We supply the people who build welding cells, and they keep asking us for an arm they can drop into their own cells. It should be a six-axis arc welding robot with a hollow wrist, so the torch hose runs through the arm and doesn't snag on clamps. It comes on its own stand, with wire feeder and torch fitted. We expect to sell about 400 a year. The control cabinet is a separate job and gives the motors 400 V.

It has to carry 4 kg at the wrist flange and reach at least 1,350 mm from its turning axis to the centre of the wrist. It should swing through at least 300 degrees at the base. The three big axes need 130 degrees a second or better, the three wrist axes at least 320. Welds have to land where they were taught, within 0.1 mm. The torch side must take 250 A at 60% duty with 1.2 mm wire. The hose package is a bought one, 28 mm thick, and so is the feeder unit, which weighs 6 kg.

Cells are tight. The stand may take up no more than 850 × 850 mm of floor, and the work sits 700 to 1,100 mm above it, so put the shoulder at about that height. Keep everything together under 400 kg so that one forklift can set it down. It lives in an ordinary dry welding shop, protected to IP40. If the power fails, the arm has to stay where it is and not sink onto the work.

---

The worst case for the shoulder is the arm stretched out level with 4 kg on the flange. I choose 150 mm from axis 1 to axis 2, 700 mm of lower arm, and a forearm of 640 mm set 110 mm above the elbow. Stretched, that reaches 150 + 700 + √(640² + 110²) = 1,499 mm. Adding up link weights and payload gives these estimates of the holding torque: 525 N m on axis 2, 63 on axis 3, 19 on axis 4 and 18 on axis 5.

**Where the feeder rides**

On the stand, the feeder would push wire through a hose along the whole arm. Behind the elbow, the hose is only about 1.2 m long, and the feeder's 6 kg partly balances the forearm. The price is 6 kg more on the shoulder, and a box that can hit the turret. I accept the weight; the collision stays open until the cabinet's controller interlocks axes 2 and 3.

The lower arm stands on the right side only. With a fork, the second leg would have to swing past the axis 2 motor, which reaches 130 mm to the left of the middle. The forearm's beam is on the left only, for the hose's sake. A second beam would make the forearm about 264 mm wide instead of 197, and would shut in a hose that has to move sideways as the wrist bends.

**Two flat gear cases**

Axes 1 and 2 must let cables through their middle, on axis 1 a bundle about 29 mm thick, so a motor in line with the joint is out. I put the motor 215 mm to one side and gear it down with spur wheels. Two stages for a ratio of 128 would need about 192 teeth on the last wheel, 388 mm across at module 2. Three stages (19:76, 17:68, 17:136) keep it to 276 mm. A 1.5 kW motor gives 4.78 × 128 × 0.9 = 550 N m. At 140°/s it turns at 140 / 6 × 128 = 2,990 rpm, which is about its rated speed. Its peak current of 10 A, against 3.4 A rated, would give 550 × 10 / 3.4 = 1,620 N m, so the cabinet's drives must be set to stop at 6.2 A. Peak torque is then 1,000 N m, or 1,000 / 0.136 = 7.4 kN on the last teeth, which are 32 mm wide. Axes 3 to 5 need such limits too, for 660, 70 and 40 N m.

Backlash decides the gear steel. The three meshes have 0.03, 0.018 and 0.016 mm, which is about 0.65 arcmin at the joint. Quenching would warp the big wheels by more than that, so they are hobbed from tempered 31CrMoV9 and nitrided. The small pinions are case-hardened 16MnCr5. Each pinion is matched to its wheel and to the measured bores.

Each output shaft of 42CrMo4 runs in a crossed roller bearing of 100 × 140 × 16, clamped in the iron turret. A cylindrical roller bearing in the aluminium cover shares the tilt. It floats, so warming up doesn't change the preload. Eight M10 screws on a 78 mm circle join each shaft to the base or the lower arm. The peak torque asks for 1,000 / 0.039 = 25.6 kN of friction, and eight screws at about 45 kN each give 43 kN at a coefficient of 0.12.

**Elbow and wrist round a 28 mm hose**

Axis 3 uses a bought hollow cycloidal reducer of 25:1 behind a 19:114 pair. A 750 W motor gives 2.39 × 150 = 358 N m before losses, so the reducer's 265 N m is the limit, still four times the need.

Axis 4 is a steel tube with a 48 mm bore, driven through 19:114 by a 150 W gearmotor of 16:1. That gives about 36 N m against 19. The hose passes the tube, hangs beside the beam and enters the wrist. The narrowest bores are the 40 mm ones of adapter ring and collision sensor. They leave 6 mm all round, and less beside the sensor's own plug.

Two more of these gearmotors lie in the beam. One bends the wrist through a 15:60 bevel pair, with 23 N m against 18. The other turns the flange through a long shaft, two mitre pairs and a 17:63 gear. I limit its current so that the flange gets 12 N m, and 15 at peak.

These small motors are rated at about 3,000 rpm, but 320°/s on axis 4 needs 320 / 6 × 96 = 5,120 rpm. Their top speed must be confirmed before ordering.

**Iron below, aluminium above**

At 400 a year, sand casting suits the housings: patterns are affordable and cores give closed, ribbed shapes. Base, turret and lower arm are ductile iron, for stiffness where the moments are largest. From the elbow outward everything cast is A356, because each kilogram there loads the shoulder. Walls are about 6 mm, with draft and 3 mm of machining stock. Shafts and rings are turned; lids, brackets and clamp rings are laser-cut. The stand is welded from S235: a 406 mm tube between a 750 mm square floor plate and a 590 mm round top plate, 500 mm high in all.

**Cables through a turning base**

Running straight up through axis 1, the bundle would twist 170° each way in about 350 mm, nearly 500° per metre. Instead it lies on the base's greased floor as a 1,700 mm flat spiral that winds and unwinds. A steel carrier hanging from the turret turns its inner end. Motor and welding lines part under the cable cover. The motor lines climb inside the lower arm; the welding lines go to the feeder in an outside conduit. The wrist harness coils round the axis 4 tube. Resolvers report to a board in the base, whose battery keeps count of their turns.

Axes 1 to 5 have stops about 2° past their range. On axis 1 a steel block slides between two polyurethane buffers. I estimate 150 J taken up in 15 mm, at about 20 kN.

**Putting it together and getting back in**

The gear trains go into the turret first, then the covers, motors and oil. The base is bolted on from below, and this unit goes on the stand. Lower arm, elbow, forearm and wrist follow, with the wrist harness coiled on its tube before the forearm slides over it. The other harnesses, covers, feeder and torch come last. The axis 4 motor comes out under the elbow cover while its pinion stays in mesh. The axis 5 motor is less kind: the wrist has to come off first.

**Against the brief**

- Payload 4 kg: to be tested. By estimate axes 3 to 5 hold it, and axis 6's 12 N m does so up to 12 / (4 × 9.81) = 0.31 m off its axis. Axis 2 isn't shown to: it has only 550 N m rated against an estimated 525. That sum must be redone with weighed links before release, and a stronger motor chosen if it fails.
- Reach: met, about 1,490 mm with the feeder fitted, against 1,350. At the full 1,499 mm axis 3 stands at −80°, where the feeder would meet the turret.
- Base swing: met, 340° against 300°.
- Speed: axes 1 and 2 met at rated motor speed, 130 and 140°/s against 130. Axes 3 to 6 run their motors above it: to be tested. Axis 3 needs 130 / 6 × 150 = 3,250 rpm, so its motor's top speed must be confirmed too.
- 0.1 mm: to be tested for points approached from one side. Approached from both sides it is missed, since 0.65 arcmin at 1.5 m is 0.28 mm. Programs must approach from the taught side; whether the buyer can work that way is still to be asked. If not, the gear trains need their play taken out, for instance by split, sprung wheels.
- Welding current: the bought neck is rated for 250 A at 60%; heating of the whole path is to be tested. The 1.2 mm wire fits, as the neck's liner has a 1.5 mm bore.
- Snagging: open. The hose runs through axis 4 and the flange, but between them about 540 mm hangs free beside the beam. A hose guide for the two M8 threads near the wrist isn't in the model yet.
- Floor space: met, 750 × 750 mm against 850 × 850. The plugs at the base's rear overhang it by about 90 mm, half a metre up.
- Shoulder height: met, 986.5 mm, within the work's 700 to 1,100.
- Mass: met by estimate, about 330 kg against 400. That is over the 295 kg I had budgeted. The base has four M8 threads for forklift brackets; the brackets still have to be drawn and their strength worked out.
- IP40: missed at the cable cover. Its cable ways, and a gap of up to 3 mm under its rim, let in the 1 mm probe and lead on into base and arm. Before release, rubber seals must close the rim, the motor lines' ways round their cables, and the lower way onto the turret round the mouth of axis 1, against that probe. The model doesn't have these seals yet. The gap at the forearm's root is 0.8 mm, under that probe. The two big motors stand in the open, so they have sealed plugs.
- Holding without power: every motor has a brake. Axis 2's must hold 525 / 128 = 4.1 N m; to be tested.

Three weak spots remain. The spiral bends tightly at its inner end and wants a life test. The feeder meets the turret or a motor at about −70° of axis 3, and sooner with the lower arm leaning back, so the controller must interlock axes 2 and 3. Axis 6 has no metal stop, only the controller's limit.

design.py (build123d, millimetres) builds the pieces and their assembly, and ends with product, the parts list, where each made piece names the folder of its shop programs. Its other words: bodies: what moves as one, the first standing still; joins: how the copies of a body hold; joints: a tree, each at 0 in the pose drawn; couples: gears, screws, belts and cables; order: each copy with the way it comes from, and how far; show: about six seconds of the product at work; stands: false if it is held, hung or bolted down; mounted: what a wall, door or bench holds; yearly: how many are made in a year; spec: the ratings, loads, sizes and flows of such a product; drives: what moves each axis; tools: tool points with their payload; harnesses: wires and cables with their ends, holds and runs, cut to length. Part 1 of 6:

FILE: design.py
"""Six-axis hollow-wrist arc welding robot on its pedestal, with wire feeder and torch."""
from collections import namedtuple
from functools import cache
from math import acos, asin, atan2, cos, degrees, hypot, pi, radians, sin, tan

from build123d import *


# ---------------------------------------------------------------- words for the tables of sizes
Gear = namedtuple("Gear", "module teeth start end backlash", defaults=[0.025])  # backlash: in modules, off each tooth
Ring = namedtuple("Ring", "bore outside width")
Key = namedtuple("Key", "width height length sunk")
Nut = namedtuple("Nut", "thread outside face back")
Turned = namedtuple("Turned", "outside inside", defaults=[()])
Motor = namedtuple("Motor", "square circle screw pilot stator brake length shaft nose")
Angle = namedtuple("Angle", "toe back high wide thick")
Port = namedtuple("Port", "thread pitch flats length")
Cut = namedtuple("Cut", "kind name side at spots d deep frame", defaults=[Location()])


def polar(radius, angle, centre=(0, 0)):
    return centre[0] + radius * cos(radians(angle)), centre[1] + radius * sin(radians(angle))


def ring(d, count, first=0, centre=(0, 0)):
    return [polar(d / 2, first + 360 * k / count, centre) for k in range(count)]


def grid(us, vs):
    return [(u, v) for u in us for v in vs]


def both(size):
    return -size, size


def box(u0, u1, v0, v1, r):
    """The four corner circles (u, v, radius) of a rounded rectangle."""
    return [(u1 - r, v0 + r, r), (u1 - r, v1 - r, r), (u0 + r, v1 - r, r), (u0 + r, v0 + r, r)]


def square(size, r, centre=(0, 0), angle=0):
    return [(*spot, r) for spot in ring((size - 2 * r) * 2 ** 0.5, 4, angle + 45, centre)]


def apart(a, b):
    """Centre distance of two spur gears."""
    return a.module * (a.teeth + b.teeth) / 2


def corner(a, b, across):
    """The angle between two sides of a triangle."""
    return degrees(acos((a * a + b * b - across * across) / (2 * a * b)))


def steps(start, *rows, chamfer=0.5):
    """Turned outline (diameter, z) from rows (diameter, end), with a lead-in on each outer corner."""
    points, far = [], -1e4 * chamfer
    for k, (d, end) in enumerate(rows):
        low, high = (max(0, min(1, (d - (rows[n][0] if 0 <= n < len(rows) else far)) / 4 / chamfer)) * chamfer for n in (k - 1, k + 1))
        points += [(d - 2 * low, start), (d, start + abs(low))] if low and d else [(d, start)]
        points += [(d, end - abs(high)), (d - 2 * high, end)] if high and d else [(d, end)]
        start = end
    return points


def bores(start, *rows, chamfer=0.5):
    return steps(start, *rows, chamfer=-chamfer)


def k5(d):
    """A journal for a ball or roller bearing, at the middle of its tolerance."""
    return d + (0.004 if d <= 10 else 0.005 if d <= 18 else 0.007 if d <= 50 else 0.01)


def h5(d):
    """A journal for a crossed roller bearing, whose ring is clamped and not pressed."""
    return d - 0.006


def faced(name, side, at, circles, band=0, high=4, frame=Location()):
    """A face milled flat inside an outline; with band, only that far in from the outline."""
    return Cut("face", name, side, at, circles, band, high, frame)


def seat(name, side, floor, spots, d, high, frame=Location()):
    """A bore that fits, from its floor up."""
    return Cut("seat", name, side, floor, spots, d, high, frame)


def spotfaced(name, side, floor, spots, d, high, frame=Location()):
    return Cut("spot", name, side, floor, spots, d, high, frame)


def backfaced(name, side, at, spots, d, deep):
    """A face behind a wall, cut through the bore in it."""
    return Cut("back", name, side, at, spots, d, deep)


def rimmed(name, side, floor, spots, d, high):
    """A face one cutter wide, round a boss of that diameter."""
    return Cut("rim", name, side, floor, spots, d, high)


def zero_mark(side, at, centre, radius, angle, high=0):
    """A notch across an edge; at an axis's zero it lines up with one in the next link, and so tells the motor's turns apart."""
    floor = at + MARK_DEEP * (1 if side[0] == "-" else -1)
    return faced("zero mark", side, floor, [(*polar(radius + r, angle, centre), MARK_WIDE / 2) for r in both(3)], high=MARK_DEEP + 1 + high)


def drilled(name, side, at, spots, d, deep, frame=Location()):
    return Cut("drill", name, side, at, spots, d, deep, frame)


def reamed(name, side, at, spots, d, deep, frame=Location()):
    return Cut("ream", name, side, at, spots, d, deep, frame)


def tapped(name, side, at, spots, size, deep, frame=Location()):
    return Cut("tap", name, side, at, spots, size, deep, frame)


def sunk(name, side, at, spots, size, deep, frame=Location()):
    """Clearance holes with the countersink of ISO 10642."""
    return Cut("sink", name, side, at, spots, size, deep, frame)


def key_slot(key, d, gear):
    """The slot on a shaft's +x side, under the middle of its wheel."""
    ends = [(0, (gear.start + gear.end) / 2 + v, key.width / 2) for v in both((key.length - key.width) / 2)]
    return faced("key slot", "+x", d / 2 - key.sunk, ends, high=key.sunk + 0.5)


def shaft_flat(d, start, end):
    return faced("flat", "+x", d / 2 - FLAT, box(-12, 12, start, end, 4), high=FLAT + 0.5)


# ---------------------------------------------------------------- sizes: general
# Each link has its own frame: x forward, y to the left, z up, with the arm upright and the forearm level.
DRAFT, STOCK, PRINT = 1.5, 3, 20  # degrees; machining stock; length of core prints
IRON_WALL, ALLOY_WALL, COVER_WALL = 6, 6, 4
TIGHT, SHRUNK, PLAY = 0.03, 0.08, 0.04  # on the shaft's diameter: press fit, shrink fit, pilot
SNUG, BONDED, RUNNING = 0.02, 0.025, 0.05  # press fit of a small shank; play for retaining compound; running fit
SHIM, END_PLAY, NIP = 1, 0.2, 0.15  # shims are picked in steps of 0.02, for a preload or a mesh; a clamped ring stands proud by the nip
SEAL_GRIP, LIP_GRIP = 0.2, 0.6  # rubber is drawn free: larger than its bore, smaller than its shaft
BEVEL_BACKLASH = 0.01  # mm off each tooth of a lapped pair, as its shim sets it
LOCK_PITCH, RELIEF, RELIEF_UNDER = 1, 2, 1.5  # of the ring nuts' threads; the relief reaches under the ring that is clamped
NEEDLE, THRUST_WASHER = Ring(10, 14, 10), Ring(10.1, 18, SHIM)  # HK 1010 runs on a hardened and ground journal
MARK_WIDE, MARK_DEEP, RIM_CUTTER = 4, 2, 20
STOP_PIN, STOP_SLEEVE, OVERRUN = (16, 35, 19), Ring(16, 30, 13), 2  # diameter, length, depth in its casting; a stop is met so many degrees past the range
PITCH = {3: 0.5, 4: 0.7, 5: 0.8, 6: 1, 8: 1.25, 10: 1.5, 12: 1.5, 16: 2}
CLEAR = {3: 3.4, 4: 4.5, 5: 5.5, 6: 6.6, 8: 9, 10: 11, 16: 18}
DRILL_POINT, LEAD_IN = 140, 0.5
CENTRE = [(0, 0)]

# axes
FOOT = 500  # height of the pedestal
AXIS2 = (150, 486.5)
ARM_LENGTH, ELBOW_RISE, FOREARM_LENGTH, HAND_LENGTH = 700, 110, 640, 200
BASE_HEADING = 90
POSE = (-97, -24.5, 28.5, 0, 64, 0)
RANGES = ((-170, 170), (-90, 150), (-100, 80), (-155, 155), (-135, 135), (-200, 200))

# pedestal
FLOOR_SIZE, FLOOR_THICK, TOP_D, TOP_THICK, PLATE_HOLE = 750, 12, 590, 20, 340
COLUMN_D, COLUMN_WALL, COLUMN_LENGTH = 406.4, 6, FOOT - FLOOR_THICK - TOP_THICK
GUSSET = (170, 240, 10, 25)  # foot, height, thickness, toe
ANCHORS, ANCHOR_D = grid(both(330), both(240)), 22

# motors
MAIN_MOTOR = Motor(92, 100, 6, 80, 88, 124, 155, 22, 30)
ELBOW_MOTOR = Motor(80, 90, 5, 70, 78, 110, 138, 22, 30)
WRIST_MOTOR = Motor(40, 34, 4, 26, 96, 120, 140, 14, 12)
GEARHEAD_LENGTH, GEARHEAD_RATIO, GEARHEAD_BORE, SET_SCREW_AT = 44, 16, 8, (0, -7.5)
GEARHEAD_SCREWS = ring(WRIST_MOTOR.circle, 4, 45)
MOTOR_FLANGE, SOCKET_RISE, SOCKET_SIDE, WRIST_SOCKET = 10, 12, 15, 26
PINION_SHANK, FLAT = 12, 1  # the flat on a shank is that deep
MOTOR_SEAL = Ring(MAIN_MOTOR.shaft, 35, 7)
PLUG_THREAD, PLUG_PITCH, PLUG_DEPTH, PLUG_LENGTH = 17, 1, 8, 36  # sealed M17 plugs on the two motors that stand in the open

# gear trains of axes 1 and 2; heights count from the outer face of the gear cover
GEARS1_AT, GEARS2_AT = 195, -135
GEAR_JOINT, GEAR_BACK, MOTOR_FACE, COVER_SINK = 20, 100, 110, 7
# The wheels are solid, and as stiff one way as the other. Each pinion is matched to its wheel and to the measured bores: 0.016, 0.018 and 0.03 of backlash, 0.65 arcmin at the joint.
NITRIDED, NITRIDE_GROWTH = 0.3, 0.02  # depth of the skin; what it adds to a tooth's thickness
OUTPUT_WHEEL, FINAL_PINION = Gear(2, 136, 24, 56, 0.004), Gear(2, 17, 23, 57, 0.004)
SECOND_WHEEL, MIDDLE_PINION = Gear(1.5, 68, 57, 75, 0.006), Gear(1.5, 17, 56, 76, 0.006)
FIRST_WHEEL, MOTOR_PINION = Gear(1, 76, 42, 56, 0.015), Gear(1, 19, 41, 57, 0.015)
# A crossed roller bearing, clamped in the iron turret, takes all thrust; a cylindrical roller bearing in the cover shares the tilt, and floats.
MAIN_BEARING, SUPPORT_BEARING, MAIN_SEAL, FAR_SEAL = Ring(100, 140, 16), Ring(100, 140, 20), Ring(100, 120, 8), Ring(95, 120, 7)
MAIN_CLAMP, MAIN_CLAMP_CIRCLE, WARM_GRIP = Ring(128, 176, 6), 164, 0.08  # the seat in the aluminium cover is tight by what it grows in 55 K
FINAL_BEARING, MIDDLE_BEARING = Ring(25, 52, 15), Ring(15, 35, 11)
NEAR_SHOULDER, MAIN_SHOULDER, FAR_SHOULDER = 22, 73, 77
SUPPORT_SEAT, MAIN_SEAT, BOSS_BACK = NEAR_SHOULDER - SUPPORT_BEARING.width, MAIN_SHOULDER + MAIN_BEARING.width, 1.5
MAIN_NUT = Nut(100, 116, MAIN_SEAT, 96)
MAIN_SEALS_AT, SHAFT_START, SHAFT_END, SHAFT_BORE = (-8, 97), -15, 104, 56
WHEEL_SEAT, FINAL_SEAT, MIDDLE_SEAT = 110, 28, 20
GUIDE_FLANGE, GUIDE_TAIL, GUIDE_HOLE = 62, 24, 58  # the guide's tail lines the cored hole of base and arm
WINDOW_D, WINDOWS = 50, ring(196, 8, 22.5)  # the driver reaches the clamp ring's screws through them
OUTPUT_KEY, FINAL_KEY, MIDDLE_KEY = Key(16, 10, 25, 6), Key(8, 7, 14, 4), Key(6, 6, 12, 3.5)  # DIN 6885 A
THIN_KEY = Key(4, 4, 10, 2)
MOTOR_REACH, MOTOR1_BEARING, MOTOR2_BEARING = 215, 180, -60
MIDDLE_REACH, FINAL_REACH = 185, apart(OUTPUT_WHEEL, FINAL_PINION)
MIDDLE_LAG = corner(MOTOR_REACH, MIDDLE_REACH, apart(FIRST_WHEEL, MOTOR_PINION))
FINAL_LAG = MIDDLE_LAG + corner(MIDDLE_REACH, FINAL_REACH, apart(SECOND_WHEEL, MIDDLE_PINION))
Train = namedtuple("Train", "axis at centre final middle motor clamp")
TRAIN1, TRAIN2 = (
    Train(axis, at, centre, polar(FINAL_REACH, bearing - FINAL_LAG, centre), polar(MIDDLE_REACH, bearing - MIDDLE_LAG, centre), polar(MOTOR_REACH, bearing, centre),
          ring(MAIN_CLAMP_CIRCLE, len(WINDOWS), first, centre))
    for axis, at, centre, bearing, first in (("z", GEARS1_AT, (0, 0), MOTOR1_BEARING, 30), ("y", GEARS2_AT, AXIS2, MOTOR2_BEARING, 0)))
JOINT_PILOT, JOINT_SINK, JOINT_CIRCLE, DOWEL = MAIN_BEARING.bore, 4, 78, 8
JOINT_SCREWS, JOINT_DOWEL = ring(JOINT_CIRCLE, 8, 22.5), [(JOINT_CIRCLE / 2, 0)]
OUTPUT_SHAFT = Turned(
    steps(SHAFT_START, (JOINT_PILOT - PLAY, SHAFT_START + 5), (k5(SUPPORT_BEARING.bore), NEAR_SHOULDER), (WHEEL_SEAT - RUNNING, OUTPUT_WHEEL.start),
          (WHEEL_SEAT + SHRUNK, OUTPUT_WHEEL.end), (118, 61), (WHEEL_SEAT, MAIN_SHOULDER), (h5(MAIN_BEARING.bore), MAIN_NUT.face), (MAIN_NUT.thread, MAIN_NUT.back),
          (FAR_SEAL.bore, SHAFT_END)),
    bores(SHAFT_START, (GUIDE_FLANGE, SHAFT_START + 4), (SHAFT_BORE, 16), (82, SHAFT_END)))
OUTPUT_SHAFT_CUTS = [tapped("joint screws", "-z", SHAFT_START, JOINT_SCREWS, 10, 20), reamed("dowel", "-z", SHAFT_START, JOINT_DOWEL, DOWEL, 10),
                     key_slot(OUTPUT_KEY, WHEEL_SEAT, OUTPUT_WHEEL)]
OUTPUT_WHEEL_CUTS = [spotfaced("windows", "-z", OUTPUT_WHEEL.end + 0.5, WINDOWS, WINDOW_D, OUTPUT_WHEEL.end - OUTPUT_WHEEL.start + 1)]
MAIN_CLAMP_CUTS = [drilled("screws", "+z", MAIN_CLAMP.width, ring(MAIN_CLAMP_CIRCLE, len(WINDOWS)), CLEAR[6], MAIN_CLAMP.width + 1)]
FINAL_JOURNAL = FINAL_BEARING.bore + 0.012  # m5, for the heavy load
FINAL_SHAFT = Turned(steps(
    NEAR_SHOULDER - FINAL_BEARING.width + 1, (FINAL_JOURNAL, NEAR_SHOULDER), (FINAL_SEAT + 0.5, FINAL_PINION.start), (38, FINAL_PINION.end),
    (FINAL_SEAT + TIGHT, SECOND_WHEEL.end), (FINAL_SEAT - RUNNING, FAR_SHOULDER), (FINAL_JOURNAL, FAR_SHOULDER + FINAL_BEARING.width - 1), chamfer=0.3))
MIDDLE_SHAFT = Turned(steps(
    NEAR_SHOULDER - MIDDLE_BEARING.width + 1, (k5(MIDDLE_BEARING.bore), NEAR_SHOULDER), (MIDDLE_SEAT + TIGHT, MIDDLE_PINION.start), (28.5, MIDDLE_PINION.end),
    (MIDDLE_SEAT, FAR_SHOULDER), (k5(MIDDLE_BEARING.bore), FAR_SHOULDER + MIDDLE_BEARING.width - 1), chamfer=0.3))
STEM_FOOT = GEAR_JOINT - NEEDLE.width  # the pinion's free end runs in the cover, whose floor also keeps it in the rotor
MOTOR_STEM = Turned(steps(
    STEM_FOOT, (NEEDLE.bore, GEAR_JOINT + 1), (15, MOTOR_PINION.start), (21, MOTOR_PINION.end), (16, MOTOR_FACE - MAIN_MOTOR.nose), (PINION_SHANK + SNUG, MOTOR_FACE - 10), chamfer=0.3))
FINAL_SHAFT_CUTS, MIDDLE_SHAFT_CUTS = [key_slot(FINAL_KEY, FINAL_SEAT, SECOND_WHEEL)], [key_slot(MIDDLE_KEY, MIDDLE_SEAT, FIRST_WHEEL)]
MOTOR_STEM_CUTS = [shaft_flat(PINION_SHANK, MOTOR_FACE - MAIN_MOTOR.nose, MOTOR_FACE - 8)]
CABLE_GUIDE = Turned(steps(SHAFT_START - GUIDE_TAIL, (GUIDE_HOLE - 3, SHAFT_START + END_PLAY), (GUIDE_FLANGE - 0.4, SHAFT_START + 4), (SHAFT_BORE - 0.2, SHAFT_END)),
                     bores(SHAFT_START - GUIDE_TAIL, (50, SHAFT_END), chamfer=1.5))

# base
BASE_R, SKIRT_TOP, NECK_TOP, WAIST_D = 242, 92, 177, 330
BASE_FACE, BASE_SEAT = GEARS1_AT + SHAFT_START + JOINT_SINK, 160
BOX_REAR, BOX_FRONT, BOX_HALF, BOX_TOP = -409, -195, 152, 146
SKIRT = [(0, 0, BASE_R), (-215, BASE_R - 14, 14), (-215, 14 - BASE_R, 14)]
SADDLE = [(0, 0, 200), (-215, 100, 70), (-215, -100, 70)]
WING_TOP, WING_HALF, WING_Y, WING_KNEE = 142, 236, 195, -290
WING = [(-206, 11, 10), (-206, WING_TOP - 10, 10), (WING_KNEE + 4, WING_TOP - 10, 10), (-396, 22, 10), (-396, 11, 10)]
LEFT_SLOPE, RIGHT_SLOPE = (Pos(WING_KNEE, y, WING_TOP) * Rot(0, -45, 0) * Pos(-72, 0, 2) for y in (WING_Y, -WING_Y))
WING_PAD, WING_WINDOW, WING_SCREWS = box(-64, 64, -27, 27, 8), box(-43, 43, -18, 18, 6), grid(both(51.5), both(16))  # size 16 B of DIN EN 175301-801
FOOT_BOLTS, FOOT_DOWELS, FOOT_LUG = [(-153, 210), (-153, -210), (215, 0)], [(0, 214), (0, -214)], 40
BOLT_POCKETS = [box(-192, -114, 184, 290, 16), box(-192, -114, -290, -184, 16), box(190, 290, -30, 30, 22)]
LID, LID_THICK, LID_WINDOW = box(-414, -198, -147, 147, 5), 3, box(-366, -220, -122, 122, 20)
LID_SCREWS = grid((-380, -208), (-135, -45, 45, 135)) + grid([-294], both(135))
REAR_PLATE, REAR_THICK, REAR_WINDOW = box(-142, 142, 14, 138, 5), 4, box(-124, 124, 30, 128, 10)
REAR_SCREWS = grid(both(133), (24, 76, 128))
SIGNAL_AT, BUTTONS_AT, WELD_AT, CONTROL_AT, GAS_AT = (80, 106), (-56, 110), (-104, 60), (-50, 60), [(-76, 72), (-76, 48)]
WELD_PORT, CONTROL_PORT, GAS_PORT, PORT_TAIL = Port(24, 1.5, 30, 18), Port(18, 0.75, 20, 14), Port(12, 1, 16, 14), 12
PORTS = [(WELD_PORT, WELD_AT), (CONTROL_PORT, CONTROL_AT), *((GAS_PORT, spot) for spot in GAS_AT)]
SIGNAL_CIRCLE, BUTTON_SPAN, BUTTONS_DEEP, BATTERY_SPAN, POWER_GLAND = 28, 58, 24, 36, (-74, 0, 72)
SIGNAL_SCREWS, BUTTON_SCREWS = ring(SIGNAL_CIRCLE, 4, 45, SIGNAL_AT), [(BUTTONS_AT[0] + u, BUTTONS_AT[1]) for u in both(BUTTON_SPAN)]
CONNECTOR_PLATE_CUTS = [tapped("signal socket", "+z", REAR_THICK, SIGNAL_SCREWS, 3, 6), tapped("button unit", "+z", REAR_THICK, BUTTON_SCREWS, 4, 6)]
TOP_PLATE_CUTS = [tapped("foot bolts", "+z", TOP_THICK, FOOT_BOLTS, 16, TOP_THICK + 4), reamed("locating dowels", "+z", TOP_THICK, FOOT_DOWELS, 12, TOP_THICK + 2)]
WING_COVER_CUTS = [faced("joint face", "-z", 0, box(-68, 68, -31, 31, 11)), drilled("screws", "-z", 0, WING_SCREWS, CLEAR[4], 11), spotfaced("screw seats", "+z", 9, WING_SCREWS, 9, 5)]
BOARD, BOARD_AT, BOARD_THICK, BOARD_CORNER = (100, 140), (-304, 42, 22), 1.6, 3
BOARD_HOLES = grid(both(BOARD[0] / 2 - 6), both(BOARD[1] / 2 - 6)) + grid(both(BOARD[0] / 2 - 6), [0])
BOARD_SCREWS = [(BOARD_AT[0] + u, BOARD_AT[1] + v) for u, v in BOARD_HOLES]
BATTERY_AT = (-304, -90)
BATTERY_SCREWS = [(BATTERY_AT[0] + u, BATTERY_AT[1]) for u in both(BATTERY_SPAN)]
SPIRAL_END, SPIRAL_HEADING, EARTH_STUD, BASE_OPENING = (-220, -132), -45, (-242, 108), 150  # the harness's spiral starts from two brackets in line
BASE_BRACKETS = [polar(along, SPIRAL_HEADING, SPIRAL_END) for along in (-40, 0)]
FENCE_D, FENCE_X, FENCE_REAR, FENCE_HIGH = 396, -16, -120, 36  # a round rib from lug to lug fences the spiral in
TOOTHED_WASHER, RING_TERMINAL = 0.6, 0.8
FLOOR_POSTS = [*BOARD_SCREWS, *BATTERY_SCREWS, EARTH_STUD]
SKIRT_THREADS, WING_THREADS = grid((25, -91), both(211)), [(-227, -181), (-268, -214)]
BASE_BUFFER = (-232, 187)
# Stop of axis 1: a lug under the disc cover meets a steel block, which slides on a rod between two buffers; 150 J push it 15 mm with 20 kN
STOP1_X, STOP1_Z, STOP1_BUFFER, STOP1_ROD = -112, 152, Ring(17, 50, 40), 16
STOP1_LUG, STOP1_HIGH = box(92, 150, -8, 8, 4), 15
BLOCK_WIDE, BLOCK_LONG, BLOCK_NOSE, BLOCK_SHOULDER, BLOCK_TOP = 50, 30, 12, 26, 41  # heights count from the rod
TROUGH_HALF, TROUGH_DEEP, TROUGH_END = 35.5, 32, BLOCK_LONG / 2 + STOP1_BUFFER.width - SEAL_GRIP  # it leaves the buffers room to bulge
TROUGH, TROUGH_FLOOR, BLOCK_FOOT = box(STOP1_X - TROUGH_HALF, STOP1_X + TROUGH_HALF, *both(TROUGH_END), 10.5), STOP1_Z - TROUGH_DEEP, 0.3 - TROUGH_DEEP
ROD_END, ROD_SPAN, ROD_FLAT = 75, 66, 6
ROD_SCREWS = grid([STOP1_X], both(ROD_SPAN))
STOP_ROD = Turned(steps(-ROD_END, (STOP1_ROD - RUNNING, ROD_END), chamfer=1))
STOP_ROD_CUTS = [*(faced("screw seat", "+x", ROD_FLAT, box(-12, 12, side * (ROD_SPAN + 2) - 9, side * (ROD_SPAN + 2) + 9, 4.5), high=3) for side in (-1, 1)),
                 drilled("screws", "+x", ROD_FLAT, grid([0], both(ROD_SPAN)), CLEAR[6], STOP1_ROD)]
STOP_BLOCK_CUTS = [
    seat("rod", "+y", -BLOCK_LONG / 2 - 1, CENTRE, STOP1_ROD, BLOCK_LONG + 1),
    *(faced("flank of the nose", "+z", BLOCK_SHOULDER, box(-36, 36, *sorted((side * BLOCK_NOSE / 2, side * 26)), 8.5), high=STOP1_HIGH + 1) for side in (-1, 1)),
    faced("room for the cover's hub", "+z", BLOCK_SHOULDER, box(11, 31, -18, 18, 8.5), high=STOP1_HIGH + 1)]
SYNC_PIN, SYNC_PILOT = (-169, 134), 16  # at the zero of axis 1 a dowel in the disc cover stands over this pin
BASE_CUTS = [
    faced("foot", "-z", 0, [(0, 0, BASE_R + 6), (-395, BASE_R - 24, 30), (-395, 24 - BASE_R, 30)]),
    reamed("locating dowels", "-z", 0, FOOT_DOWELS, 12, 14),
    spotfaced("joint screw seats", "-z", BASE_SEAT, JOINT_SCREWS, 18, 5),
    faced("joint face", "+z", BASE_FACE, [(0, 0, 74)]),
    seat("pilot", "+z", BASE_FACE - JOINT_SINK, CENTRE, JOINT_PILOT, JOINT_SINK),
    drilled("joint screws", "+z", BASE_FACE - JOINT_SINK, JOINT_SCREWS, CLEAR[10], 24),
    reamed("dowel", "+z", BASE_FACE - JOINT_SINK, JOINT_DOWEL, DOWEL, 11),
    faced("stop trough walls", "+z", TROUGH_FLOOR + 4, TROUGH, high=NECK_TOP - TROUGH_FLOOR),
    faced("stop trough floor", "+z", TROUGH_FLOOR, TROUGH),
    faced("stop rod bed", "+z", STOP1_Z - (STOP1_ROD - RUNNING) / 2, [(STOP1_X, y, STOP1_ROD / 2 + 0.5) for y in both(ROD_END + 1)], high=35),
    tapped("stop rod screws", "+z", STOP1_Z - (STOP1_ROD - RUNNING) / 2, ROD_SCREWS, 6, 13),
    faced("lid face", "+z", BOX_TOP, box(BOX_REAR - 12, BOX_FRONT + 4, -BOX_HALF - 3, BOX_HALF + 3, 12), 60),
    tapped("lid screws", "+z", BOX_TOP, LID_SCREWS, 6, 15),
    spotfaced("foot bolt seats", "+z", FOOT_LUG, FOOT_BOLTS, 34, 5),
    drilled("foot bolts", "-z", 0, FOOT_BOLTS, CLEAR[16], FOOT_LUG + 3),
    tapped("fork lift bracket threads", "+z", SKIRT_TOP, SKIRT_THREADS, 8, 9),
    tapped("cable clip threads", "+z", WING_TOP, WING_THREADS, 4, 8),
    faced("buffer pad", "+z", BOX_TOP, square(68, 12, BASE_BUFFER)),
    tapped("buffer screw", "+z", BOX_TOP, [BASE_BUFFER], 6, 11),
    spotfaced("calibration pin seat", "+z", BOX_TOP, [SYNC_PIN], 30, 5),
    seat("calibration pin pilot", "+z", BOX_TOP - 4, [SYNC_PIN], SYNC_PILOT, 4),
    tapped("calibration pin", "+z", BOX_TOP - 4, [SYNC_PIN], 8, 13),
    spotfaced("board and battery posts", "+z", BOARD_AT[2], FLOOR_POSTS, 16, 5),
    tapped("board and battery screws", "-z", 0, FLOOR_POSTS, 4, BOARD_AT[2] + 6),
    tapped("bracket screws", "-z", 0, BASE_BRACKETS, 6, BOARD_AT[2] + 3),
    tapped("connector plate screws", "-x", BOX_REAR, REAR_SCREWS, 6, 11),
    *(tapped("wing screws", "+z", 0, WING_SCREWS, 4, 9, slope) for slope in (LEFT_SLOPE, RIGHT_SLOPE))]
BUFFER, BUFFER_GRIP = (60, 14, 4), 3.3  # side, height, floor; the floor when squeezed
BUSH_HOLE, BUSH_HEAD = 10.2, 1.2  # screws through rubber and plastics clamp a steel bush
SYNC_POST = Turned(steps(-3.5, (SYNC_PILOT - SNUG, 0), (24, 30)), bores(-3.5, (CLEAR[8], 20), (14, 30)))

# turret
DISC, DISC_EDGE = [(0, 0, 190), (-70, 0, 205)], 275
SHOULDER = [(192, 514, 158), (110, 486, 172), (150, 277, 32), (248, 338, 102)]
DISC_SCREWS = [polar(176, a) for a in (-72, -25, 25, 72)] + [polar(191, a, DISC[1][:2]) for a in (97, 130, 163, 197, 230, 263)]
SHOULDER_SCREWS = [(114, 644), (213, 644), (298, 592), (329, 504), (326, 411), (318, 308), (222, 254), (138, 264), (48, 342), (-32, 420), (-42, 524), (16, 612)]
DISC_DOWELS, SHOULDER_DOWELS = [polar(177, 48), polar(192, 214, DISC[1][:2])], [(336, 458), (2, 372)]
SHOULDER_PLUGS, DISC_DRAIN, SIDE_PLUG, SIDE_PLUG_FACE = [(273, 521), (262, 276)], (-150, 110), (-20, 240), 206
DISC_FILL, MOTOR1_FACE = (-140, -75), GEARS1_AT + MOTOR_FACE  # axis 1 is filled from above, to 24 under this face, which drowns every mesh and reaches well into the main and upper bearings; the plug breathes
OIL_WAY, OIL_WAY_TOP = 9, GEARS1_AT + GEAR_BACK - IRON_WALL - 1  # a slot beside each upper bearing lets the air out from over it
EYE, EYE_D = (8, 640), 28
SCOOP_LIP, SCOOP_REAR, SCOOP_TOP = 13, 38, 306  # the rib that edges the disc where it is cut away for the shoulder cover
BACK_RIB = [(20, 610, 28), (-45, 412, 36), (-68, 292, 22), (140, 292, 20), (140, 600, 30)]
HOOD = [(148, 497, 96), (-30, 410, 45), (-72, 315, 14), (118, 315, 14)]
HOOD_RIM, HOOD_FACE, HOOD_WALL, SPACER_LENGTH = -34, 85, 5, 100
HOOD_SCREWS = [polar(71, 50, AXIS2), polar(71, 140, AXIS2), (-40, 425), (104, 335)]
HOOD_OUTLET, HOOD_OUTLET_D, HOOD_BLANK = (188, 462), 42, (-15, 350)
OUTLET_CIRCLE, OUTLET_TURN = 76, 15
OUTLET_SCREWS = ring(OUTLET_CIRCLE, 2, OUTLET_TURN, HOOD_OUTLET)
# The carrier hangs from the turret through axis 1 and turns the harness with it, so nothing twists in the shaft. On the base's greased floor the harness winds and unwinds as a flat spiral
CARRIER_WIDE, CARRIER_THICK, CARRIER_FACE, CARRIER_BEND, CARRIER_TOE, CARRIER_TOP, SPIRAL_Z = 28, 6, -12, 56, -69, 382, 22
TRUNK = 14.5  # half the thickness of all that passes axis 1
CARRIER_SCREWS, CARRIER_KNEE, TOE_TIE = grid([0], (325, 351)), (-CARRIER_BEND, SPIRAL_Z + CARRIER_BEND), 34
CARRIER_TIES = [(polar(CARRIER_BEND, TOE_TIE - 90, CARRIER_KNEE), TOE_TIE), ((0, 125), 90), ((0, CARRIER_TOP - 12), 90)]  # place, slope of the harness
SHOE_D, SHOE_FOOT, SHOE_BRIDGE, SHOE_TOP = 64, 9, 41, 61  # the spiral winds up on a round shoe, which bridges the harness beside the carrier's toe
SHOE_AT, SHOE_SCREWS = (-68, CARRIER_FACE + 2 * TRUNK + SHOE_D / 2), grid((-61, -44), [(SHOE_BRIDGE + SHOE_TOP) / 2])
SHOE_CUTS = [faced("way for the harness", "-z", SHOE_BRIDGE, box(SHOE_AT[0] - 44, SHOE_AT[0] + 44, CARRIER_FACE - 2, CARRIER_FACE + 2 * TRUNK - 1, 11), high=SHOE_BRIDGE),
             rimmed("round", "-z", SHOE_BRIDGE, [SHOE_AT], SHOE_D - 1, SHOE_BRIDGE), tapped("screws", "-y", CARRIER_FACE, SHOE_SCREWS, 6, 21)]
HEEL_D, HEEL_AT, HEEL_SCREWS_Z = 50, (-4, -22), (18, 33)  # a round pad keeps the inner turn off the carrier's edge
HEEL_PAD, HEEL_FLAT, HEEL_SCREWS = Turned(steps(SHOE_FOOT, (HEEL_D, SHOE_BRIDGE), chamfer=1)), CARRIER_FACE - CARRIER_THICK - HEEL_AT[1], grid(HEEL_AT[:1], HEEL_SCREWS_Z)
HEEL_PAD_CUTS = [faced("flat", "+y", HEEL_FLAT, box(-32, 32, SHOE_FOOT - 7, SHOE_BRIDGE + 7, 11), high=HEEL_D / 2), tapped("screws", "+y", HEEL_FLAT, grid([0], HEEL_SCREWS_Z), 6, 13)]
CARRIER_CUTS = [sunk("screws", "-z", 0, CARRIER_SCREWS + HEEL_SCREWS, 6, CARRIER_THICK + 1)]
MOTOR2_FACE = GEARS2_AT + MOTOR_FACE
STOP2_REACH, STOP2_LUG, STOP2_HIGH, COVER_BOSS = 145, 14, 14, 190
COVER_LUG, COVER_LUG_HIGH = box(138, 162, 576, 612, 5), 10
# Stop of axis 2: a polyurethane buffer on the arm's inner side meets the shoulder cover's rib at the front, and a ledge at the rear, where the arm's weight adds to the blow
STOP2_REAR, STOP2_THICK, LEDGE_THICK, LEDGE_HIGH = -74, 24, 28, 25
STOP2_BUFFER = box(STOP2_REAR, 13, 130, 180, 6)  # as the arm sees it
STOP2_ANGLE = RANGES[1][1] + OVERRUN + max(degrees(atan2(u, v) + asin((STOP2_LUG + r) / hypot(u, v))) for u, v, r in STOP2_BUFFER)
STOP2_LEDGE = [(*polar(hypot(u, v), degrees(atan2(v, u)) - RANGES[1][0] + OVERRUN, AXIS2), r) for u, v, r in box(STOP2_REAR - LEDGE_THICK, STOP2_REAR, 120, 168, 8)]
RIM_LAND, RIM_THICK = 15, 7  # the flange that seals against each gear cover


def train_cuts(train, circles, screws, dowels):
    """What is machined in the turret for one gear train."""
    near, far, at = "-" + train.axis, "+" + train.axis, train.at
    return [
        faced("cover face", near, at + GEAR_JOINT, [(u, v, r + 2) for u, v, r in circles], 50),
        faced("clamp ring face", near, at + MAIN_SHOULDER + NIP, [(*train.centre, MAIN_CLAMP.outside / 2 + 3)]),
        seat("main bearing", near, at + MAIN_SEAT, [train.centre], MAIN_BEARING.outside, MAIN_BEARING.width - NIP),
        seat("shaft seal", near, at + SHAFT_END + 1, [train.centre], FAR_SEAL.outside, SHAFT_END + 1 - MAIN_SEAT),
        tapped("clamp ring screws", near, at + MAIN_SHOULDER + NIP, train.clamp, 6, 12),
        *(cut for name, spot, bearing in (("final", train.final, FINAL_BEARING), ("middle", train.middle, MIDDLE_BEARING)) for cut in (
            seat(name + " shaft bearing", near, at + FAR_SHOULDER + bearing.width, [spot], bearing.outside, bearing.width - BOSS_BACK),
            spotfaced(name + " shaft relief", near, at + FAR_SHOULDER + bearing.width + 1, [spot], bearing.outside - 10, 1))),
        tapped("cover screws", near, at + GEAR_JOINT, screws, 8, 14),
        reamed("cover dowels", near, at + GEAR_JOINT, dowels, DOWEL, 10),
        faced("motor pad", far, at + MOTOR_FACE, square(106, 12, train.motor)),
        seat("motor pilot", far, at + MOTOR_FACE - 4, [train.motor], MAIN_MOTOR.pilot, 4),
        spotfaced("pinion hole", far, at + MOTOR_FACE - 24, [train.motor], 25, 20),
        tapped("motor screws", far, at + MOTOR_FACE, ring(MAIN_MOTOR.circle, 4, 45, train.motor), MAIN_MOTOR.screw, 12)]


def cover_cuts(train, circles, screws, recess, dowels, plugs):
    inner, outer, at = "+" + train.axis, "-" + train.axis, train.at
    return [
        faced("joint face", inner, at + GEAR_JOINT, [(u, v, r + 2) for u, v, r in circles], high=4),
        seat("support bearing", inner, at + SUPPORT_SEAT, [train.centre], SUPPORT_BEARING.outside - WARM_GRIP, GEAR_JOINT - SUPPORT_SEAT),
        seat("shaft seal", inner, at + MAIN_SEALS_AT[0] - 1, [train.centre], MAIN_SEAL.outside, SUPPORT_SEAT + 1 - MAIN_SEALS_AT[0]),
        seat("pinion bearing", inner, at + STEM_FOOT, [train.motor], NEEDLE.outside, NEEDLE.width),
        spotfaced("pinion relief", inner, at + STEM_FOOT - 1, [train.motor], NEEDLE.bore + 1.5, 1),
        *(cut for name, spot, bearing in (("final", train.final, FINAL_BEARING), ("middle", train.middle, MIDDLE_BEARING)) for cut in (
            seat(name + " shaft bearing", inner, at + NEAR_SHOULDER - bearing.width - END_PLAY, [spot], bearing.outside, GEAR_JOINT - NEAR_SHOULDER + bearing.width + END_PLAY),
            spotfaced(name + " shaft relief", inner, at + NEAR_SHOULDER - bearing.width - 1, [spot], bearing.outside - 10, 1))),
        drilled("cover screws", inner, at + GEAR_JOINT, screws, CLEAR[8], GEAR_JOINT + 1),
        reamed("dowels", inner, at + GEAR_JOINT, dowels, DOWEL, 11),
        spotfaced("screw seats", outer, at + COVER_SINK, screws, recess, COVER_SINK + 1),
        spotfaced("oil plug seats", outer, at + 3, plugs, recess, 4),
        tapped("oil plugs", inner, at + GEAR_JOINT, plugs, 12, GEAR_JOINT + 3)]


TURRET_CUTS = [
    *train_cuts(TRAIN1, DISC, DISC_SCREWS, DISC_DOWELS), *train_cuts(TRAIN2, SHOULDER, SHOULDER_SCREWS, SHOULDER_DOWELS),
    spotfaced("spacer seats", "+y", MOTOR2_FACE, HOOD_SCREWS, 20, 4),
    tapped("spacers", "+y", MOTOR2_FACE, HOOD_SCREWS, 6, 11),
    spotfaced("carrier seats", "+y", CARRIER_FACE - CARRIER_THICK, CARRIER_SCREWS, 20, 4),
    tapped("carrier screws", "+y", CARRIER_FACE - CARRIER_THICK, CARRIER_SCREWS, 6, 12),
    spotfaced("oil plug seat", "+y", SIDE_PLUG_FACE, [SIDE_PLUG], 32, 5),
    tapped("oil plug", "+y", SIDE_PLUG_FACE, [SIDE_PLUG], 12, 24),
    spotfaced("filler seat", "+z", MOTOR1_FACE, [DISC_FILL], 32, 5),
    tapped("filler", "+z", MOTOR1_FACE, [DISC_FILL], 12, 20),
    *(faced("oil way", "-z", OIL_WAY_TOP, [(*polar(r, angle, centre), OIL_WAY / 2) for r in span], high=24)
      for centre, angle, span in ((TRAIN1.centre, 187.5, (56, 93)), (TRAIN1.final, -30, (19, 38)), (TRAIN1.middle, -10, (11, 28))))]
DISC_COVER_CUTS = [*cover_cuts(TRAIN1, DISC, DISC_SCREWS, 28, DISC_DOWELS, [DISC_DRAIN]), reamed("calibration dowel", "-z", GEARS1_AT, [SYNC_PIN], DOWEL, 10)]
SHOULDER_COVER_CUTS = [*cover_cuts(TRAIN2, SHOULDER, SHOULDER_SCREWS, 32, SHOULDER_DOWELS, SHOULDER_PLUGS), zero_mark("-y", GEARS2_AT + MAIN_SEALS_AT[0], AXIS2, COVER_BOSS / 2 - 6, 0),
                       tapped("equipment thread", "-y", GEARS2_AT - STOP2_HIGH, [polar(STOP2_REACH, 90 - STOP2_ANGLE, AXIS2)], 6, 9)]
HOOD_CUTS = [
    faced("rim", "-y", HOOD_RIM, [(u, v, r + 3) for u, v, r in HOOD]),
    spotfaced("spacer seats", "-y", MOTOR2_FACE + SPACER_LENGTH, HOOD_SCREWS, 20, 3),
    spotfaced("screw seats", "+y", HOOD_FACE - 2, HOOD_SCREWS, 14, 3),
    drilled("screws", "+y", HOOD_FACE - 2, HOOD_SCREWS, CLEAR[6], 12),
    tapped("conduit bend screws", "+y", HOOD_FACE, OUTLET_SCREWS, 5, 12)]

# lower arm
ARM_FOOT, ARM_HEAD = GEARS2_AT + SHAFT_START + JOINT_SINK, -160  # y of the two joint faces
ARM_HUBS = ((0, 170, ARM_FOOT, -251), (ARM_LENGTH, 148, ARM_HEAD, -258))  # z, diameter, joint face, cap face
ARM_INNER, ARM_PARTING, ARM_OUTER = -163, -196, -243
ARM_ROWS = ((20, 76), (230, 70), (450, 62), (680, 53))  # z, half width
ARM_FLANGE, CAP_BORE = 22, 126
ARM_BOSSES, ARM_BUFFER, ARM_BUFFER_FACE = grid(both(42), (278, 430)), (-200, 590), 61
CORE_PLUG, CORE_PLUG_AT = Ring(0, 62, 7), (0, 330)
ARM_BRACKETS, ARM_EARTH = [(0, 55.5), (0, ARM_LENGTH - 55.5)], (-54, 0)
BLADE, BLADE_HIGH, BLADE_ROOT, BLADE_GRIP = box(-22, -2, 136, 174, 5), 23, 3, 0.3  # the buffer is stretched over this blade, and the cover keeps it there
BLADE_PAD, BLADE_PAD_THICK = box(-66, 66, 126, 184, 6), 14  # it carries the blow from the blade into both flanks
STOP3_REACH, DOG_ANGLE, DOG_D, DOG_FACE = 119, -115, 26, -123  # a dog on the arm meets two damped pins in the elbow housing
DOG_AT = polar(STOP3_REACH, DOG_ANGLE, (0, ARM_LENGTH))
ARM_PADS = grid(both(22), (215, 250, 425, 460))
ARM_CUTS = [
    faced("dog face", "+y", DOG_FACE, [(*DOG_AT, DOG_D / 2 + 4)]),
    *(cut for (z, d, face, cap), bracket in zip(ARM_HUBS, ARM_BRACKETS) for cut in (
        faced("joint face", "+y", face, [(0, z, d / 2 + 3)], 66),
        seat("pilot", "+y", face - JOINT_SINK, [(0, z)], JOINT_PILOT, JOINT_SINK),
        drilled("joint screws", "+y", face - JOINT_SINK, [(u, v + z) for u, v in JOINT_SCREWS], CLEAR[10], ARM_FLANGE),
        reamed("dowel", "+y", face - JOINT_SINK, [(JOINT_CIRCLE / 2, z)], DOWEL, 11),
        faced("cap face", "-y", cap, [(0, z, 78)], 20),
        seat("cap seat", "-y", cap + 16, [(0, z)], CAP_BORE, 16),
        faced("screw face", "-y", face - ARM_FLANGE, [(0, z, 62)], 38),
        tapped("bracket screw", "+y", face, [bracket], 6, ARM_FLANGE + 5))),
    tapped("earth screw", "+y", ARM_FOOT, [ARM_EARTH], 6, ARM_FLANGE + 5),
    zero_mark("+y", ARM_FOOT, (0, 0), ARM_HUBS[0][1] / 2, 0),
    zero_mark("+y", DOG_FACE, (0, ARM_LENGTH), STOP3_REACH - DOG_D / 2, DOG_ANGLE),
    seat("core plug", "+y", ARM_INNER - 10, [CORE_PLUG_AT], CORE_PLUG.outside, 14),
    tapped("equipment threads", "-y", ARM_OUTER - 7, ARM_BOSSES, 8, 10),
    tapped("buffer screw", "+x", ARM_BUFFER_FACE, [ARM_BUFFER], 6, 11)]
CAP_SEAL, CAP_GROOVE = (121, 3), (121.2, -7, -3)  # the O-ring that holds the cap is squeezed by 20%
ARM_CAP = Turned(steps(-11, (CAP_BORE - 0.15, 0), (140, 4), chamfer=1.5), bores(-11, (115, 0), (0, 4)))

# axis 3
TRANSFER_WHEEL, TRANSFER_SEAT = Gear(1, 114, 0, 12, 0.015), 58
ELBOW_PINION = Gear(1, 19, -1, 13, 0.045)
TUBE_PINION = ELBOW_PINION._replace(backlash=0.015)
TRANSFER = apart(TRANSFER_WHEEL, ELBOW_PINION)
REDUCER_RATIO, REDUCER_FLANGE, REDUCER_SPIGOT, REDUCER_OUTPUT = 25, 182, 150, 140
REDUCER_RIM, REDUCER_FACE, REDUCER_END, WHEEL3_AT = -134, -120, -92, -88
REDUCER_SCREWS = ring(170, 12, 15)
OUTPUT_SEAL, V_RING, TUBE_SEAL = Ring(REDUCER_OUTPUT, 152, 8), Ring(REDUCER_OUTPUT, 158, 11), Ring(40, 52, 7)
MOTOR3_BEARING, MOTOR3_FACE = 195, -40
MOTOR3_AT = polar(TRANSFER, MOTOR3_BEARING)
GEAR_WALL = (-70, -61)
SEAL_RING = Turned([(164, -147), (170, -146), (200, -133), (204, -129), (204, -121.5), (202, -120.5)],
                   bores(-147, (OUTPUT_SEAL.outside, REDUCER_RIM), (REDUCER_FLANGE + 0.1, -120.5)))
SEAL_RING_SEAT = -139
SEAL_RING_CUTS = [spotfaced("screw seats", "-z", SEAL_RING_SEAT, REDUCER_SCREWS, 12, 9), drilled("screws", "-z", SEAL_RING_SEAT, REDUCER_SCREWS, CLEAR[6], 7),
                  zero_mark("-z", -132, (0, 0), 101, -DOG_ANGLE, 4)]
ELBOW_TUBE = Turned(steps(ARM_HEAD - JOINT_SINK, (TUBE_SEAL.bore + TIGHT, -58)), bores(ARM_HEAD - JOINT_SINK, (35, -58), chamfer=1))
ELBOW_STEM = Turned(steps(ELBOW_PINION.start, (21, ELBOW_PINION.end), (16, 18), (PINION_SHANK + SNUG, 38), chamfer=0.3))
ELBOW_STEM_CUTS = [shaft_flat(PINION_SHANK, 18, 40)]
TUBE_STEM = Turned(steps(TUBE_PINION.start - NEEDLE.width - 1, (NEEDLE.bore, TUBE_PINION.start), (21, TUBE_PINION.end), (14, 16), (h5(GEARHEAD_BORE), 32), chamfer=0.3))
TUBE_STEM_CUTS = [shaft_flat(GEARHEAD_BORE, 16, 34)]

# elbow housing and axis 4
AXIS4 = (0, ELBOW_RISE)
MOTOR4_BEARING = -50
MOTOR4_AT, MOTOR4_FACE = polar(TRANSFER, MOTOR4_BEARING, AXIS4), -16
ELBOW_JOINT, ELBOW_END = 78, 113
GASKET, GASKET_SHEET = 1, 1.2  # squeezed, free
ELBOW_ROWS = [  # y, corner circles
    (-64, [(16, -42, 30), (-14, 44, 30), (-140, 40, 30), (-162, -52, 30), (-138, -100, 30), (-62, -116, 30)]),
    (-28, [(28, -48, 30), (-8, 62, 30), (-158, 61, 30), (-180, -55, 30), (-150, -115, 30), (-62, -135, 30)]),
    (40, [(28, -48, 30), (-8, 62, 30), (-158, 61, 30), (-180, -55, 30), (-150, -115, 30), (-62, -135, 30)]),
    (ELBOW_JOINT + STOCK, [(8, -40, 30), (-14, 62, 30), (-158, 61, 30), (-180, -55, 30), (-150, -108, 30), (-68, -117, 30)])]
ELBOW_RIM = ELBOW_ROWS[-1][1]
ELBOW_CROWN = [(-34, -28, 26), (-36, 50, 26), (-150, 48, 26), (-172, -52, 26), (-148, -88, 26), (-86, -84, 26)]
ELBOW_BEAD = [(-34, -74, 12), (-88, -56, 12)]
ELBOW_SCREWS = [(24, -46), (-6, 77), (-168, 75), (-197, -58), (-158, -121), (-60, -131)]
NOSE_JOINT, NOSE_END, BARREL_REAR = 14, 62, -44
BARREL = [(*AXIS4, 75), (0, 40, 22), (*MOTOR4_AT, 32), (*AXIS4, 75), (8, 154, 47)]
NOSE_SCREWS = [polar(68, a, AXIS4) for a in (10, 150, 195, 238)] + [(36, 178), (-18, 182)]
NOSE_DOWELS = [(9, 190), polar(68, 172, AXIS4)]
CABLE_PORT, PORT_D = Pos(NOSE_JOINT, 0, 36) * Rot(0, 63.5, 0), 16  # a slanted passage under the axis 4 wheel
PORT_GROMMET, GROMMET_AT = Ring(10, PORT_D, 14), 35
TUBE_BEARING, REAR_BEARING, REAR_SEAL, FRONT_SEAL = Ring(60, 78, 10), Ring(55, 80, 13), Ring(52, 72, 8), Ring(64, 74, 7)
TUBE_SHIM, WHEEL4_FLOOR = Ring(73, 79.7, SHIM), -6
# The axis 4 motor is changed from under the elbow cover, and its pinion stays in mesh. A spigot, screwed to it on the bench, plugs into the wall, where a cross screw locks it;
# through that screw's hole a key reaches the set screw on the pinion's flat
SPIGOT_D, SPIGOT_LENGTH, SPIGOT_COLLAR, SPIGOT_GRIP = 42, 13, (45, 3), 4
SPIGOT_SCREWS, SPIGOT_LOCK = ring(WRIST_MOTOR.circle, 4, -MOTOR4_BEARING), [(MOTOR4_FACE - SET_SCREW_AT[1], MOTOR4_AT[1])]
MOTOR_SPIGOT = Turned(steps(-SPIGOT_LENGTH, (SPIGOT_D - SNUG, -SPIGOT_COLLAR[1]), (SPIGOT_COLLAR[0], 0), chamfer=0.3), bores(-SPIGOT_LENGTH, (17, -2.5), (WRIST_MOTOR.pilot, 0), chamfer=0.3))
MOTOR_SPIGOT_CUTS = [*(faced("screw seat", "-z", -SPIGOT_GRIP, [(u, v, 4), (1.3 * u, 1.3 * v, 4)], high=SPIGOT_LENGTH) for u, v in SPIGOT_SCREWS),
                     drilled("gearhead screws", "-z", -SPIGOT_GRIP, SPIGOT_SCREWS, CLEAR[4], SPIGOT_GRIP + 1), tapped("cross screw", "+x", SPIGOT_D / 2, [SET_SCREW_AT], 6, 15.5)]
TUBE_SPACER, REAR_SPACER, TUBE_BORE, LINER_BORE, TUBE_END, TUBE_FLANGE = 22, 15, 48, 50, 220, 90
TUBE_REAR, TUBE_FRONT = -REAR_SPACER - REAR_BEARING.width, TRANSFER_WHEEL.end + TUBE_SPACER + TUBE_BEARING.width

TUBE_NUT = Nut(55, 66, TUBE_REAR, TUBE_REAR - 6)  # it clamps bearings, spacers and wheel against the tube's shoulder
STOP3_LEAD = OVERRUN + corner(STOP3_REACH, STOP3_REACH, (DOG_D + STOP_SLEEVE.outside) / 2)
FEEDER_LIMIT = -55  # a spare seat takes the pin that stops axis 3 here, in a cell that wants the feeder kept off the turret by metal
STOP3_ANGLES = [DOG_ANGLE + limit + side * STOP3_LEAD for side, limit in zip((-1, 1, -1), (*RANGES[2], FEEDER_LIMIT))]
STOP3_PINS = [polar(STOP3_REACH, angle) for angle in STOP3_ANGLES]
STOP4_REACH, STOP4_LUG, STOP4_PIN = 54, 10, (6, 16, 9)  # a lug in the forearm's root meets a pin on each side of the cable port
STOP4_LEAD = OVERRUN + degrees(asin((STOP4_LUG + STOP4_PIN[0]) / 2 / STOP4_REACH))
STOP4_PINS = [polar(STOP4_REACH, 90 + limit + side * STOP4_LEAD, AXIS4) for side, limit in zip((-1, 1), RANGES[3])]
ROOT_SCREWS, ROOT_DOWEL, ROOT_PILOT = ring(76, 10, 18), ring(76, 1), 56
FEEDER_BOSSES, FEEDER_SIDE = [(-132, -32), (-162, -62), (-128, -100)], -106
REAR_BOSSES, FEEDER_BACK = grid((-12, 42), [-40]), -216
ELBOW_BRACKETS, ELBOW_EARTH, ELBOW_POST = [(5, -42), (-90, -122)], (-158, -92), 16
MOTOR4_RELIEF, MOTOR4_ROOF = box(-160, -54, 32, 57, 8), 87  # the roof is hollowed over the corner of the axis 4 motor, and over its way out
GREASE_Y = -81  # the reducer's grease is pumped in from below and leaves at the rear
GREASE_PORTS = [("-z", -88, (0, GREASE_Y)), ("-x", -77, (GREASE_Y, 35))]  # side, seat, place
ELBOW_CUTS = [
    faced("cover face", "+y", ELBOW_JOINT, [(u, v, r + 4) for u, v, r in ELBOW_RIM], 36),
    tapped("cover screws", "+y", ELBOW_JOINT, ELBOW_SCREWS, 5, 11),
    drilled("spigot screw", "+y", ELBOW_JOINT, SPIGOT_LOCK, CLEAR[6], 17),
    faced("motor pad", "+y", MOTOR3_FACE, square(92, 12, MOTOR3_AT, MOTOR3_BEARING)),
    seat("motor pilot", "+y", MOTOR3_FACE - 4, [MOTOR3_AT], ELBOW_MOTOR.pilot, 4),
    tapped("motor screws", "+y", MOTOR3_FACE, ring(ELBOW_MOTOR.circle, 4, MOTOR3_BEARING + 45, MOTOR3_AT), ELBOW_MOTOR.screw, 12),
    spotfaced("bracket and earth seats", "+y", ELBOW_POST, [*ELBOW_BRACKETS, ELBOW_EARTH], 22, 4),
    tapped("bracket and earth screws", "+y", ELBOW_POST, [*ELBOW_BRACKETS, ELBOW_EARTH], 6, 11),
    faced("reducer face", "-y", REDUCER_FACE, [(0, 0, 104)], 36),
    seat("reducer", "-y", REDUCER_END + 1, CENTRE, REDUCER_SPIGOT, 29),
    seat("tube seal", "-y", GEAR_WALL[0] + TUBE_SEAL.width, CENTRE, TUBE_SEAL.outside, TUBE_SEAL.width + 1),
    tapped("reducer screws", "-y", REDUCER_FACE, REDUCER_SCREWS, 6, 13),
    spotfaced("stop pin faces", "-y", REDUCER_FACE, STOP3_PINS, 50, 4),
    reamed("stop pins", "-y", REDUCER_FACE, STOP3_PINS, STOP_PIN[0], STOP_PIN[2]),
    spotfaced("feeder bracket seats", "-y", FEEDER_SIDE, FEEDER_BOSSES, 30, 4),
    tapped("feeder bracket screws", "-y", FEEDER_SIDE, FEEDER_BOSSES, 8, 19),
    spotfaced("rear bracket seats", "-x", FEEDER_BACK, REAR_BOSSES, 30, 4),
    tapped("rear bracket screws", "-x", FEEDER_BACK, REAR_BOSSES, 8, 17),
    *(cut for side, face, spot in GREASE_PORTS for cut in (spotfaced("grease plug seat", side, face, [spot], 21, 24), tapped("grease plug", side, face, [spot], 12, 25))),
    faced("nose face", "+x", NOSE_JOINT, [(u, v, r + 2) for u, v, r in BARREL]),
    seat("tube bearing", "+x", TUBE_REAR - SHIM, [AXIS4], REAR_BEARING.outside, WHEEL4_FLOOR - TUBE_REAR + SHIM),
    seat("tube seal", "+x", BARREL_REAR - 1, [AXIS4], REAR_SEAL.outside, TUBE_REAR - SHIM - BARREL_REAR + 1),
    seat("motor spigot", "+x", MOTOR4_FACE - 1, [MOTOR4_AT], SPIGOT_D, SPIGOT_LENGTH + 2),
    backfaced("spigot face", "+x", MOTOR4_FACE + SPIGOT_COLLAR[1], [MOTOR4_AT], SPIGOT_COLLAR[0] + 1, 4),
    reamed("nose dowels", "+x", NOSE_JOINT, NOSE_DOWELS, 5, 7),
    tapped("nose screws", "+x", NOSE_JOINT, NOSE_SCREWS, 6, 13)]
NOSE_CUTS = [
    faced("joint face", "-x", NOSE_JOINT, [(u, v, r + 2) for u, v, r in BARREL]),
    seat("tube bearing", "-x", TUBE_FRONT, [AXIS4], TUBE_BEARING.outside, TUBE_FRONT - NOSE_JOINT),
    seat("tube seal", "-x", NOSE_END + 1, [AXIS4], FRONT_SEAL.outside, NOSE_END + 1 - TUBE_FRONT),
    drilled("screws", "-x", NOSE_JOINT, NOSE_SCREWS, CLEAR[6], 16),
    reamed("dowels", "-x", NOSE_JOINT, NOSE_DOWELS, 5, 8),
    seat("pinion bearing", "-x", NOSE_JOINT + NEEDLE.width, [MOTOR4_AT], NEEDLE.outside, NEEDLE.width),
    spotfaced("pinion relief", "-x", NOSE_JOINT + NEEDLE.width + 1, [MOTOR4_AT], NEEDLE.bore + 1.5, 1),
    faced("front face", "+x", NOSE_END, [(*AXIS4, 78)]),
    spotfaced("screw seats", "+x", NOSE_JOINT + 14, NOSE_SCREWS, 16, 36),
    reamed("stop pins", "+x", NOSE_END, STOP4_PINS, STOP4_PIN[0], STOP4_PIN[2]),
    zero_mark("+x", NOSE_END, AXIS4, 67, 90)]
NOSE_PORT = drilled("cable port", "-z", -6, CENTRE, PORT_D, 74, CABLE_PORT)
AXIS4_TUBE = Turned(
    steps(BARREL_REAR - 2, (REAR_SEAL.bore, TUBE_NUT.back), (TUBE_NUT.thread, TUBE_NUT.face), (k5(REAR_BEARING.bore), TRANSFER_WHEEL.start + END_PLAY),
          (TRANSFER_SEAT + TIGHT, TRANSFER_WHEEL.end + 1), (k5(TUBE_BEARING.bore), TUBE_FRONT), (FRONT_SEAL.bore, TUBE_END - 12), (TUBE_FLANGE, TUBE_END), (ROOT_PILOT - PLAY, TUBE_END + 5)),
    bores(BARREL_REAR - 2, (TUBE_BORE, TUBE_END - 31), (LINER_BORE, TUBE_END + 5)))
AXIS4_TUBE_CUTS = [tapped("forearm screws", "+z", TUBE_END, ROOT_SCREWS, 8, 15), reamed("dowel", "+z", TUBE_END, ROOT_DOWEL, 5, 7), key_slot(THIN_KEY, TRANSFER_SEAT, TRANSFER_WHEEL)]
SPACER_TUBE = Turned(steps(0, (65, TUBE_SPACER), chamfer=0.3), bores(0, (60.2, TUBE_SPACER), chamfer=0.3))
REAR_SPACER_TUBE = Turned(steps(-REAR_SPACER, (65, 0), chamfer=0.3), bores(-REAR_SPACER, (REAR_BEARING.bore + 0.2, 0), chamfer=0.3))
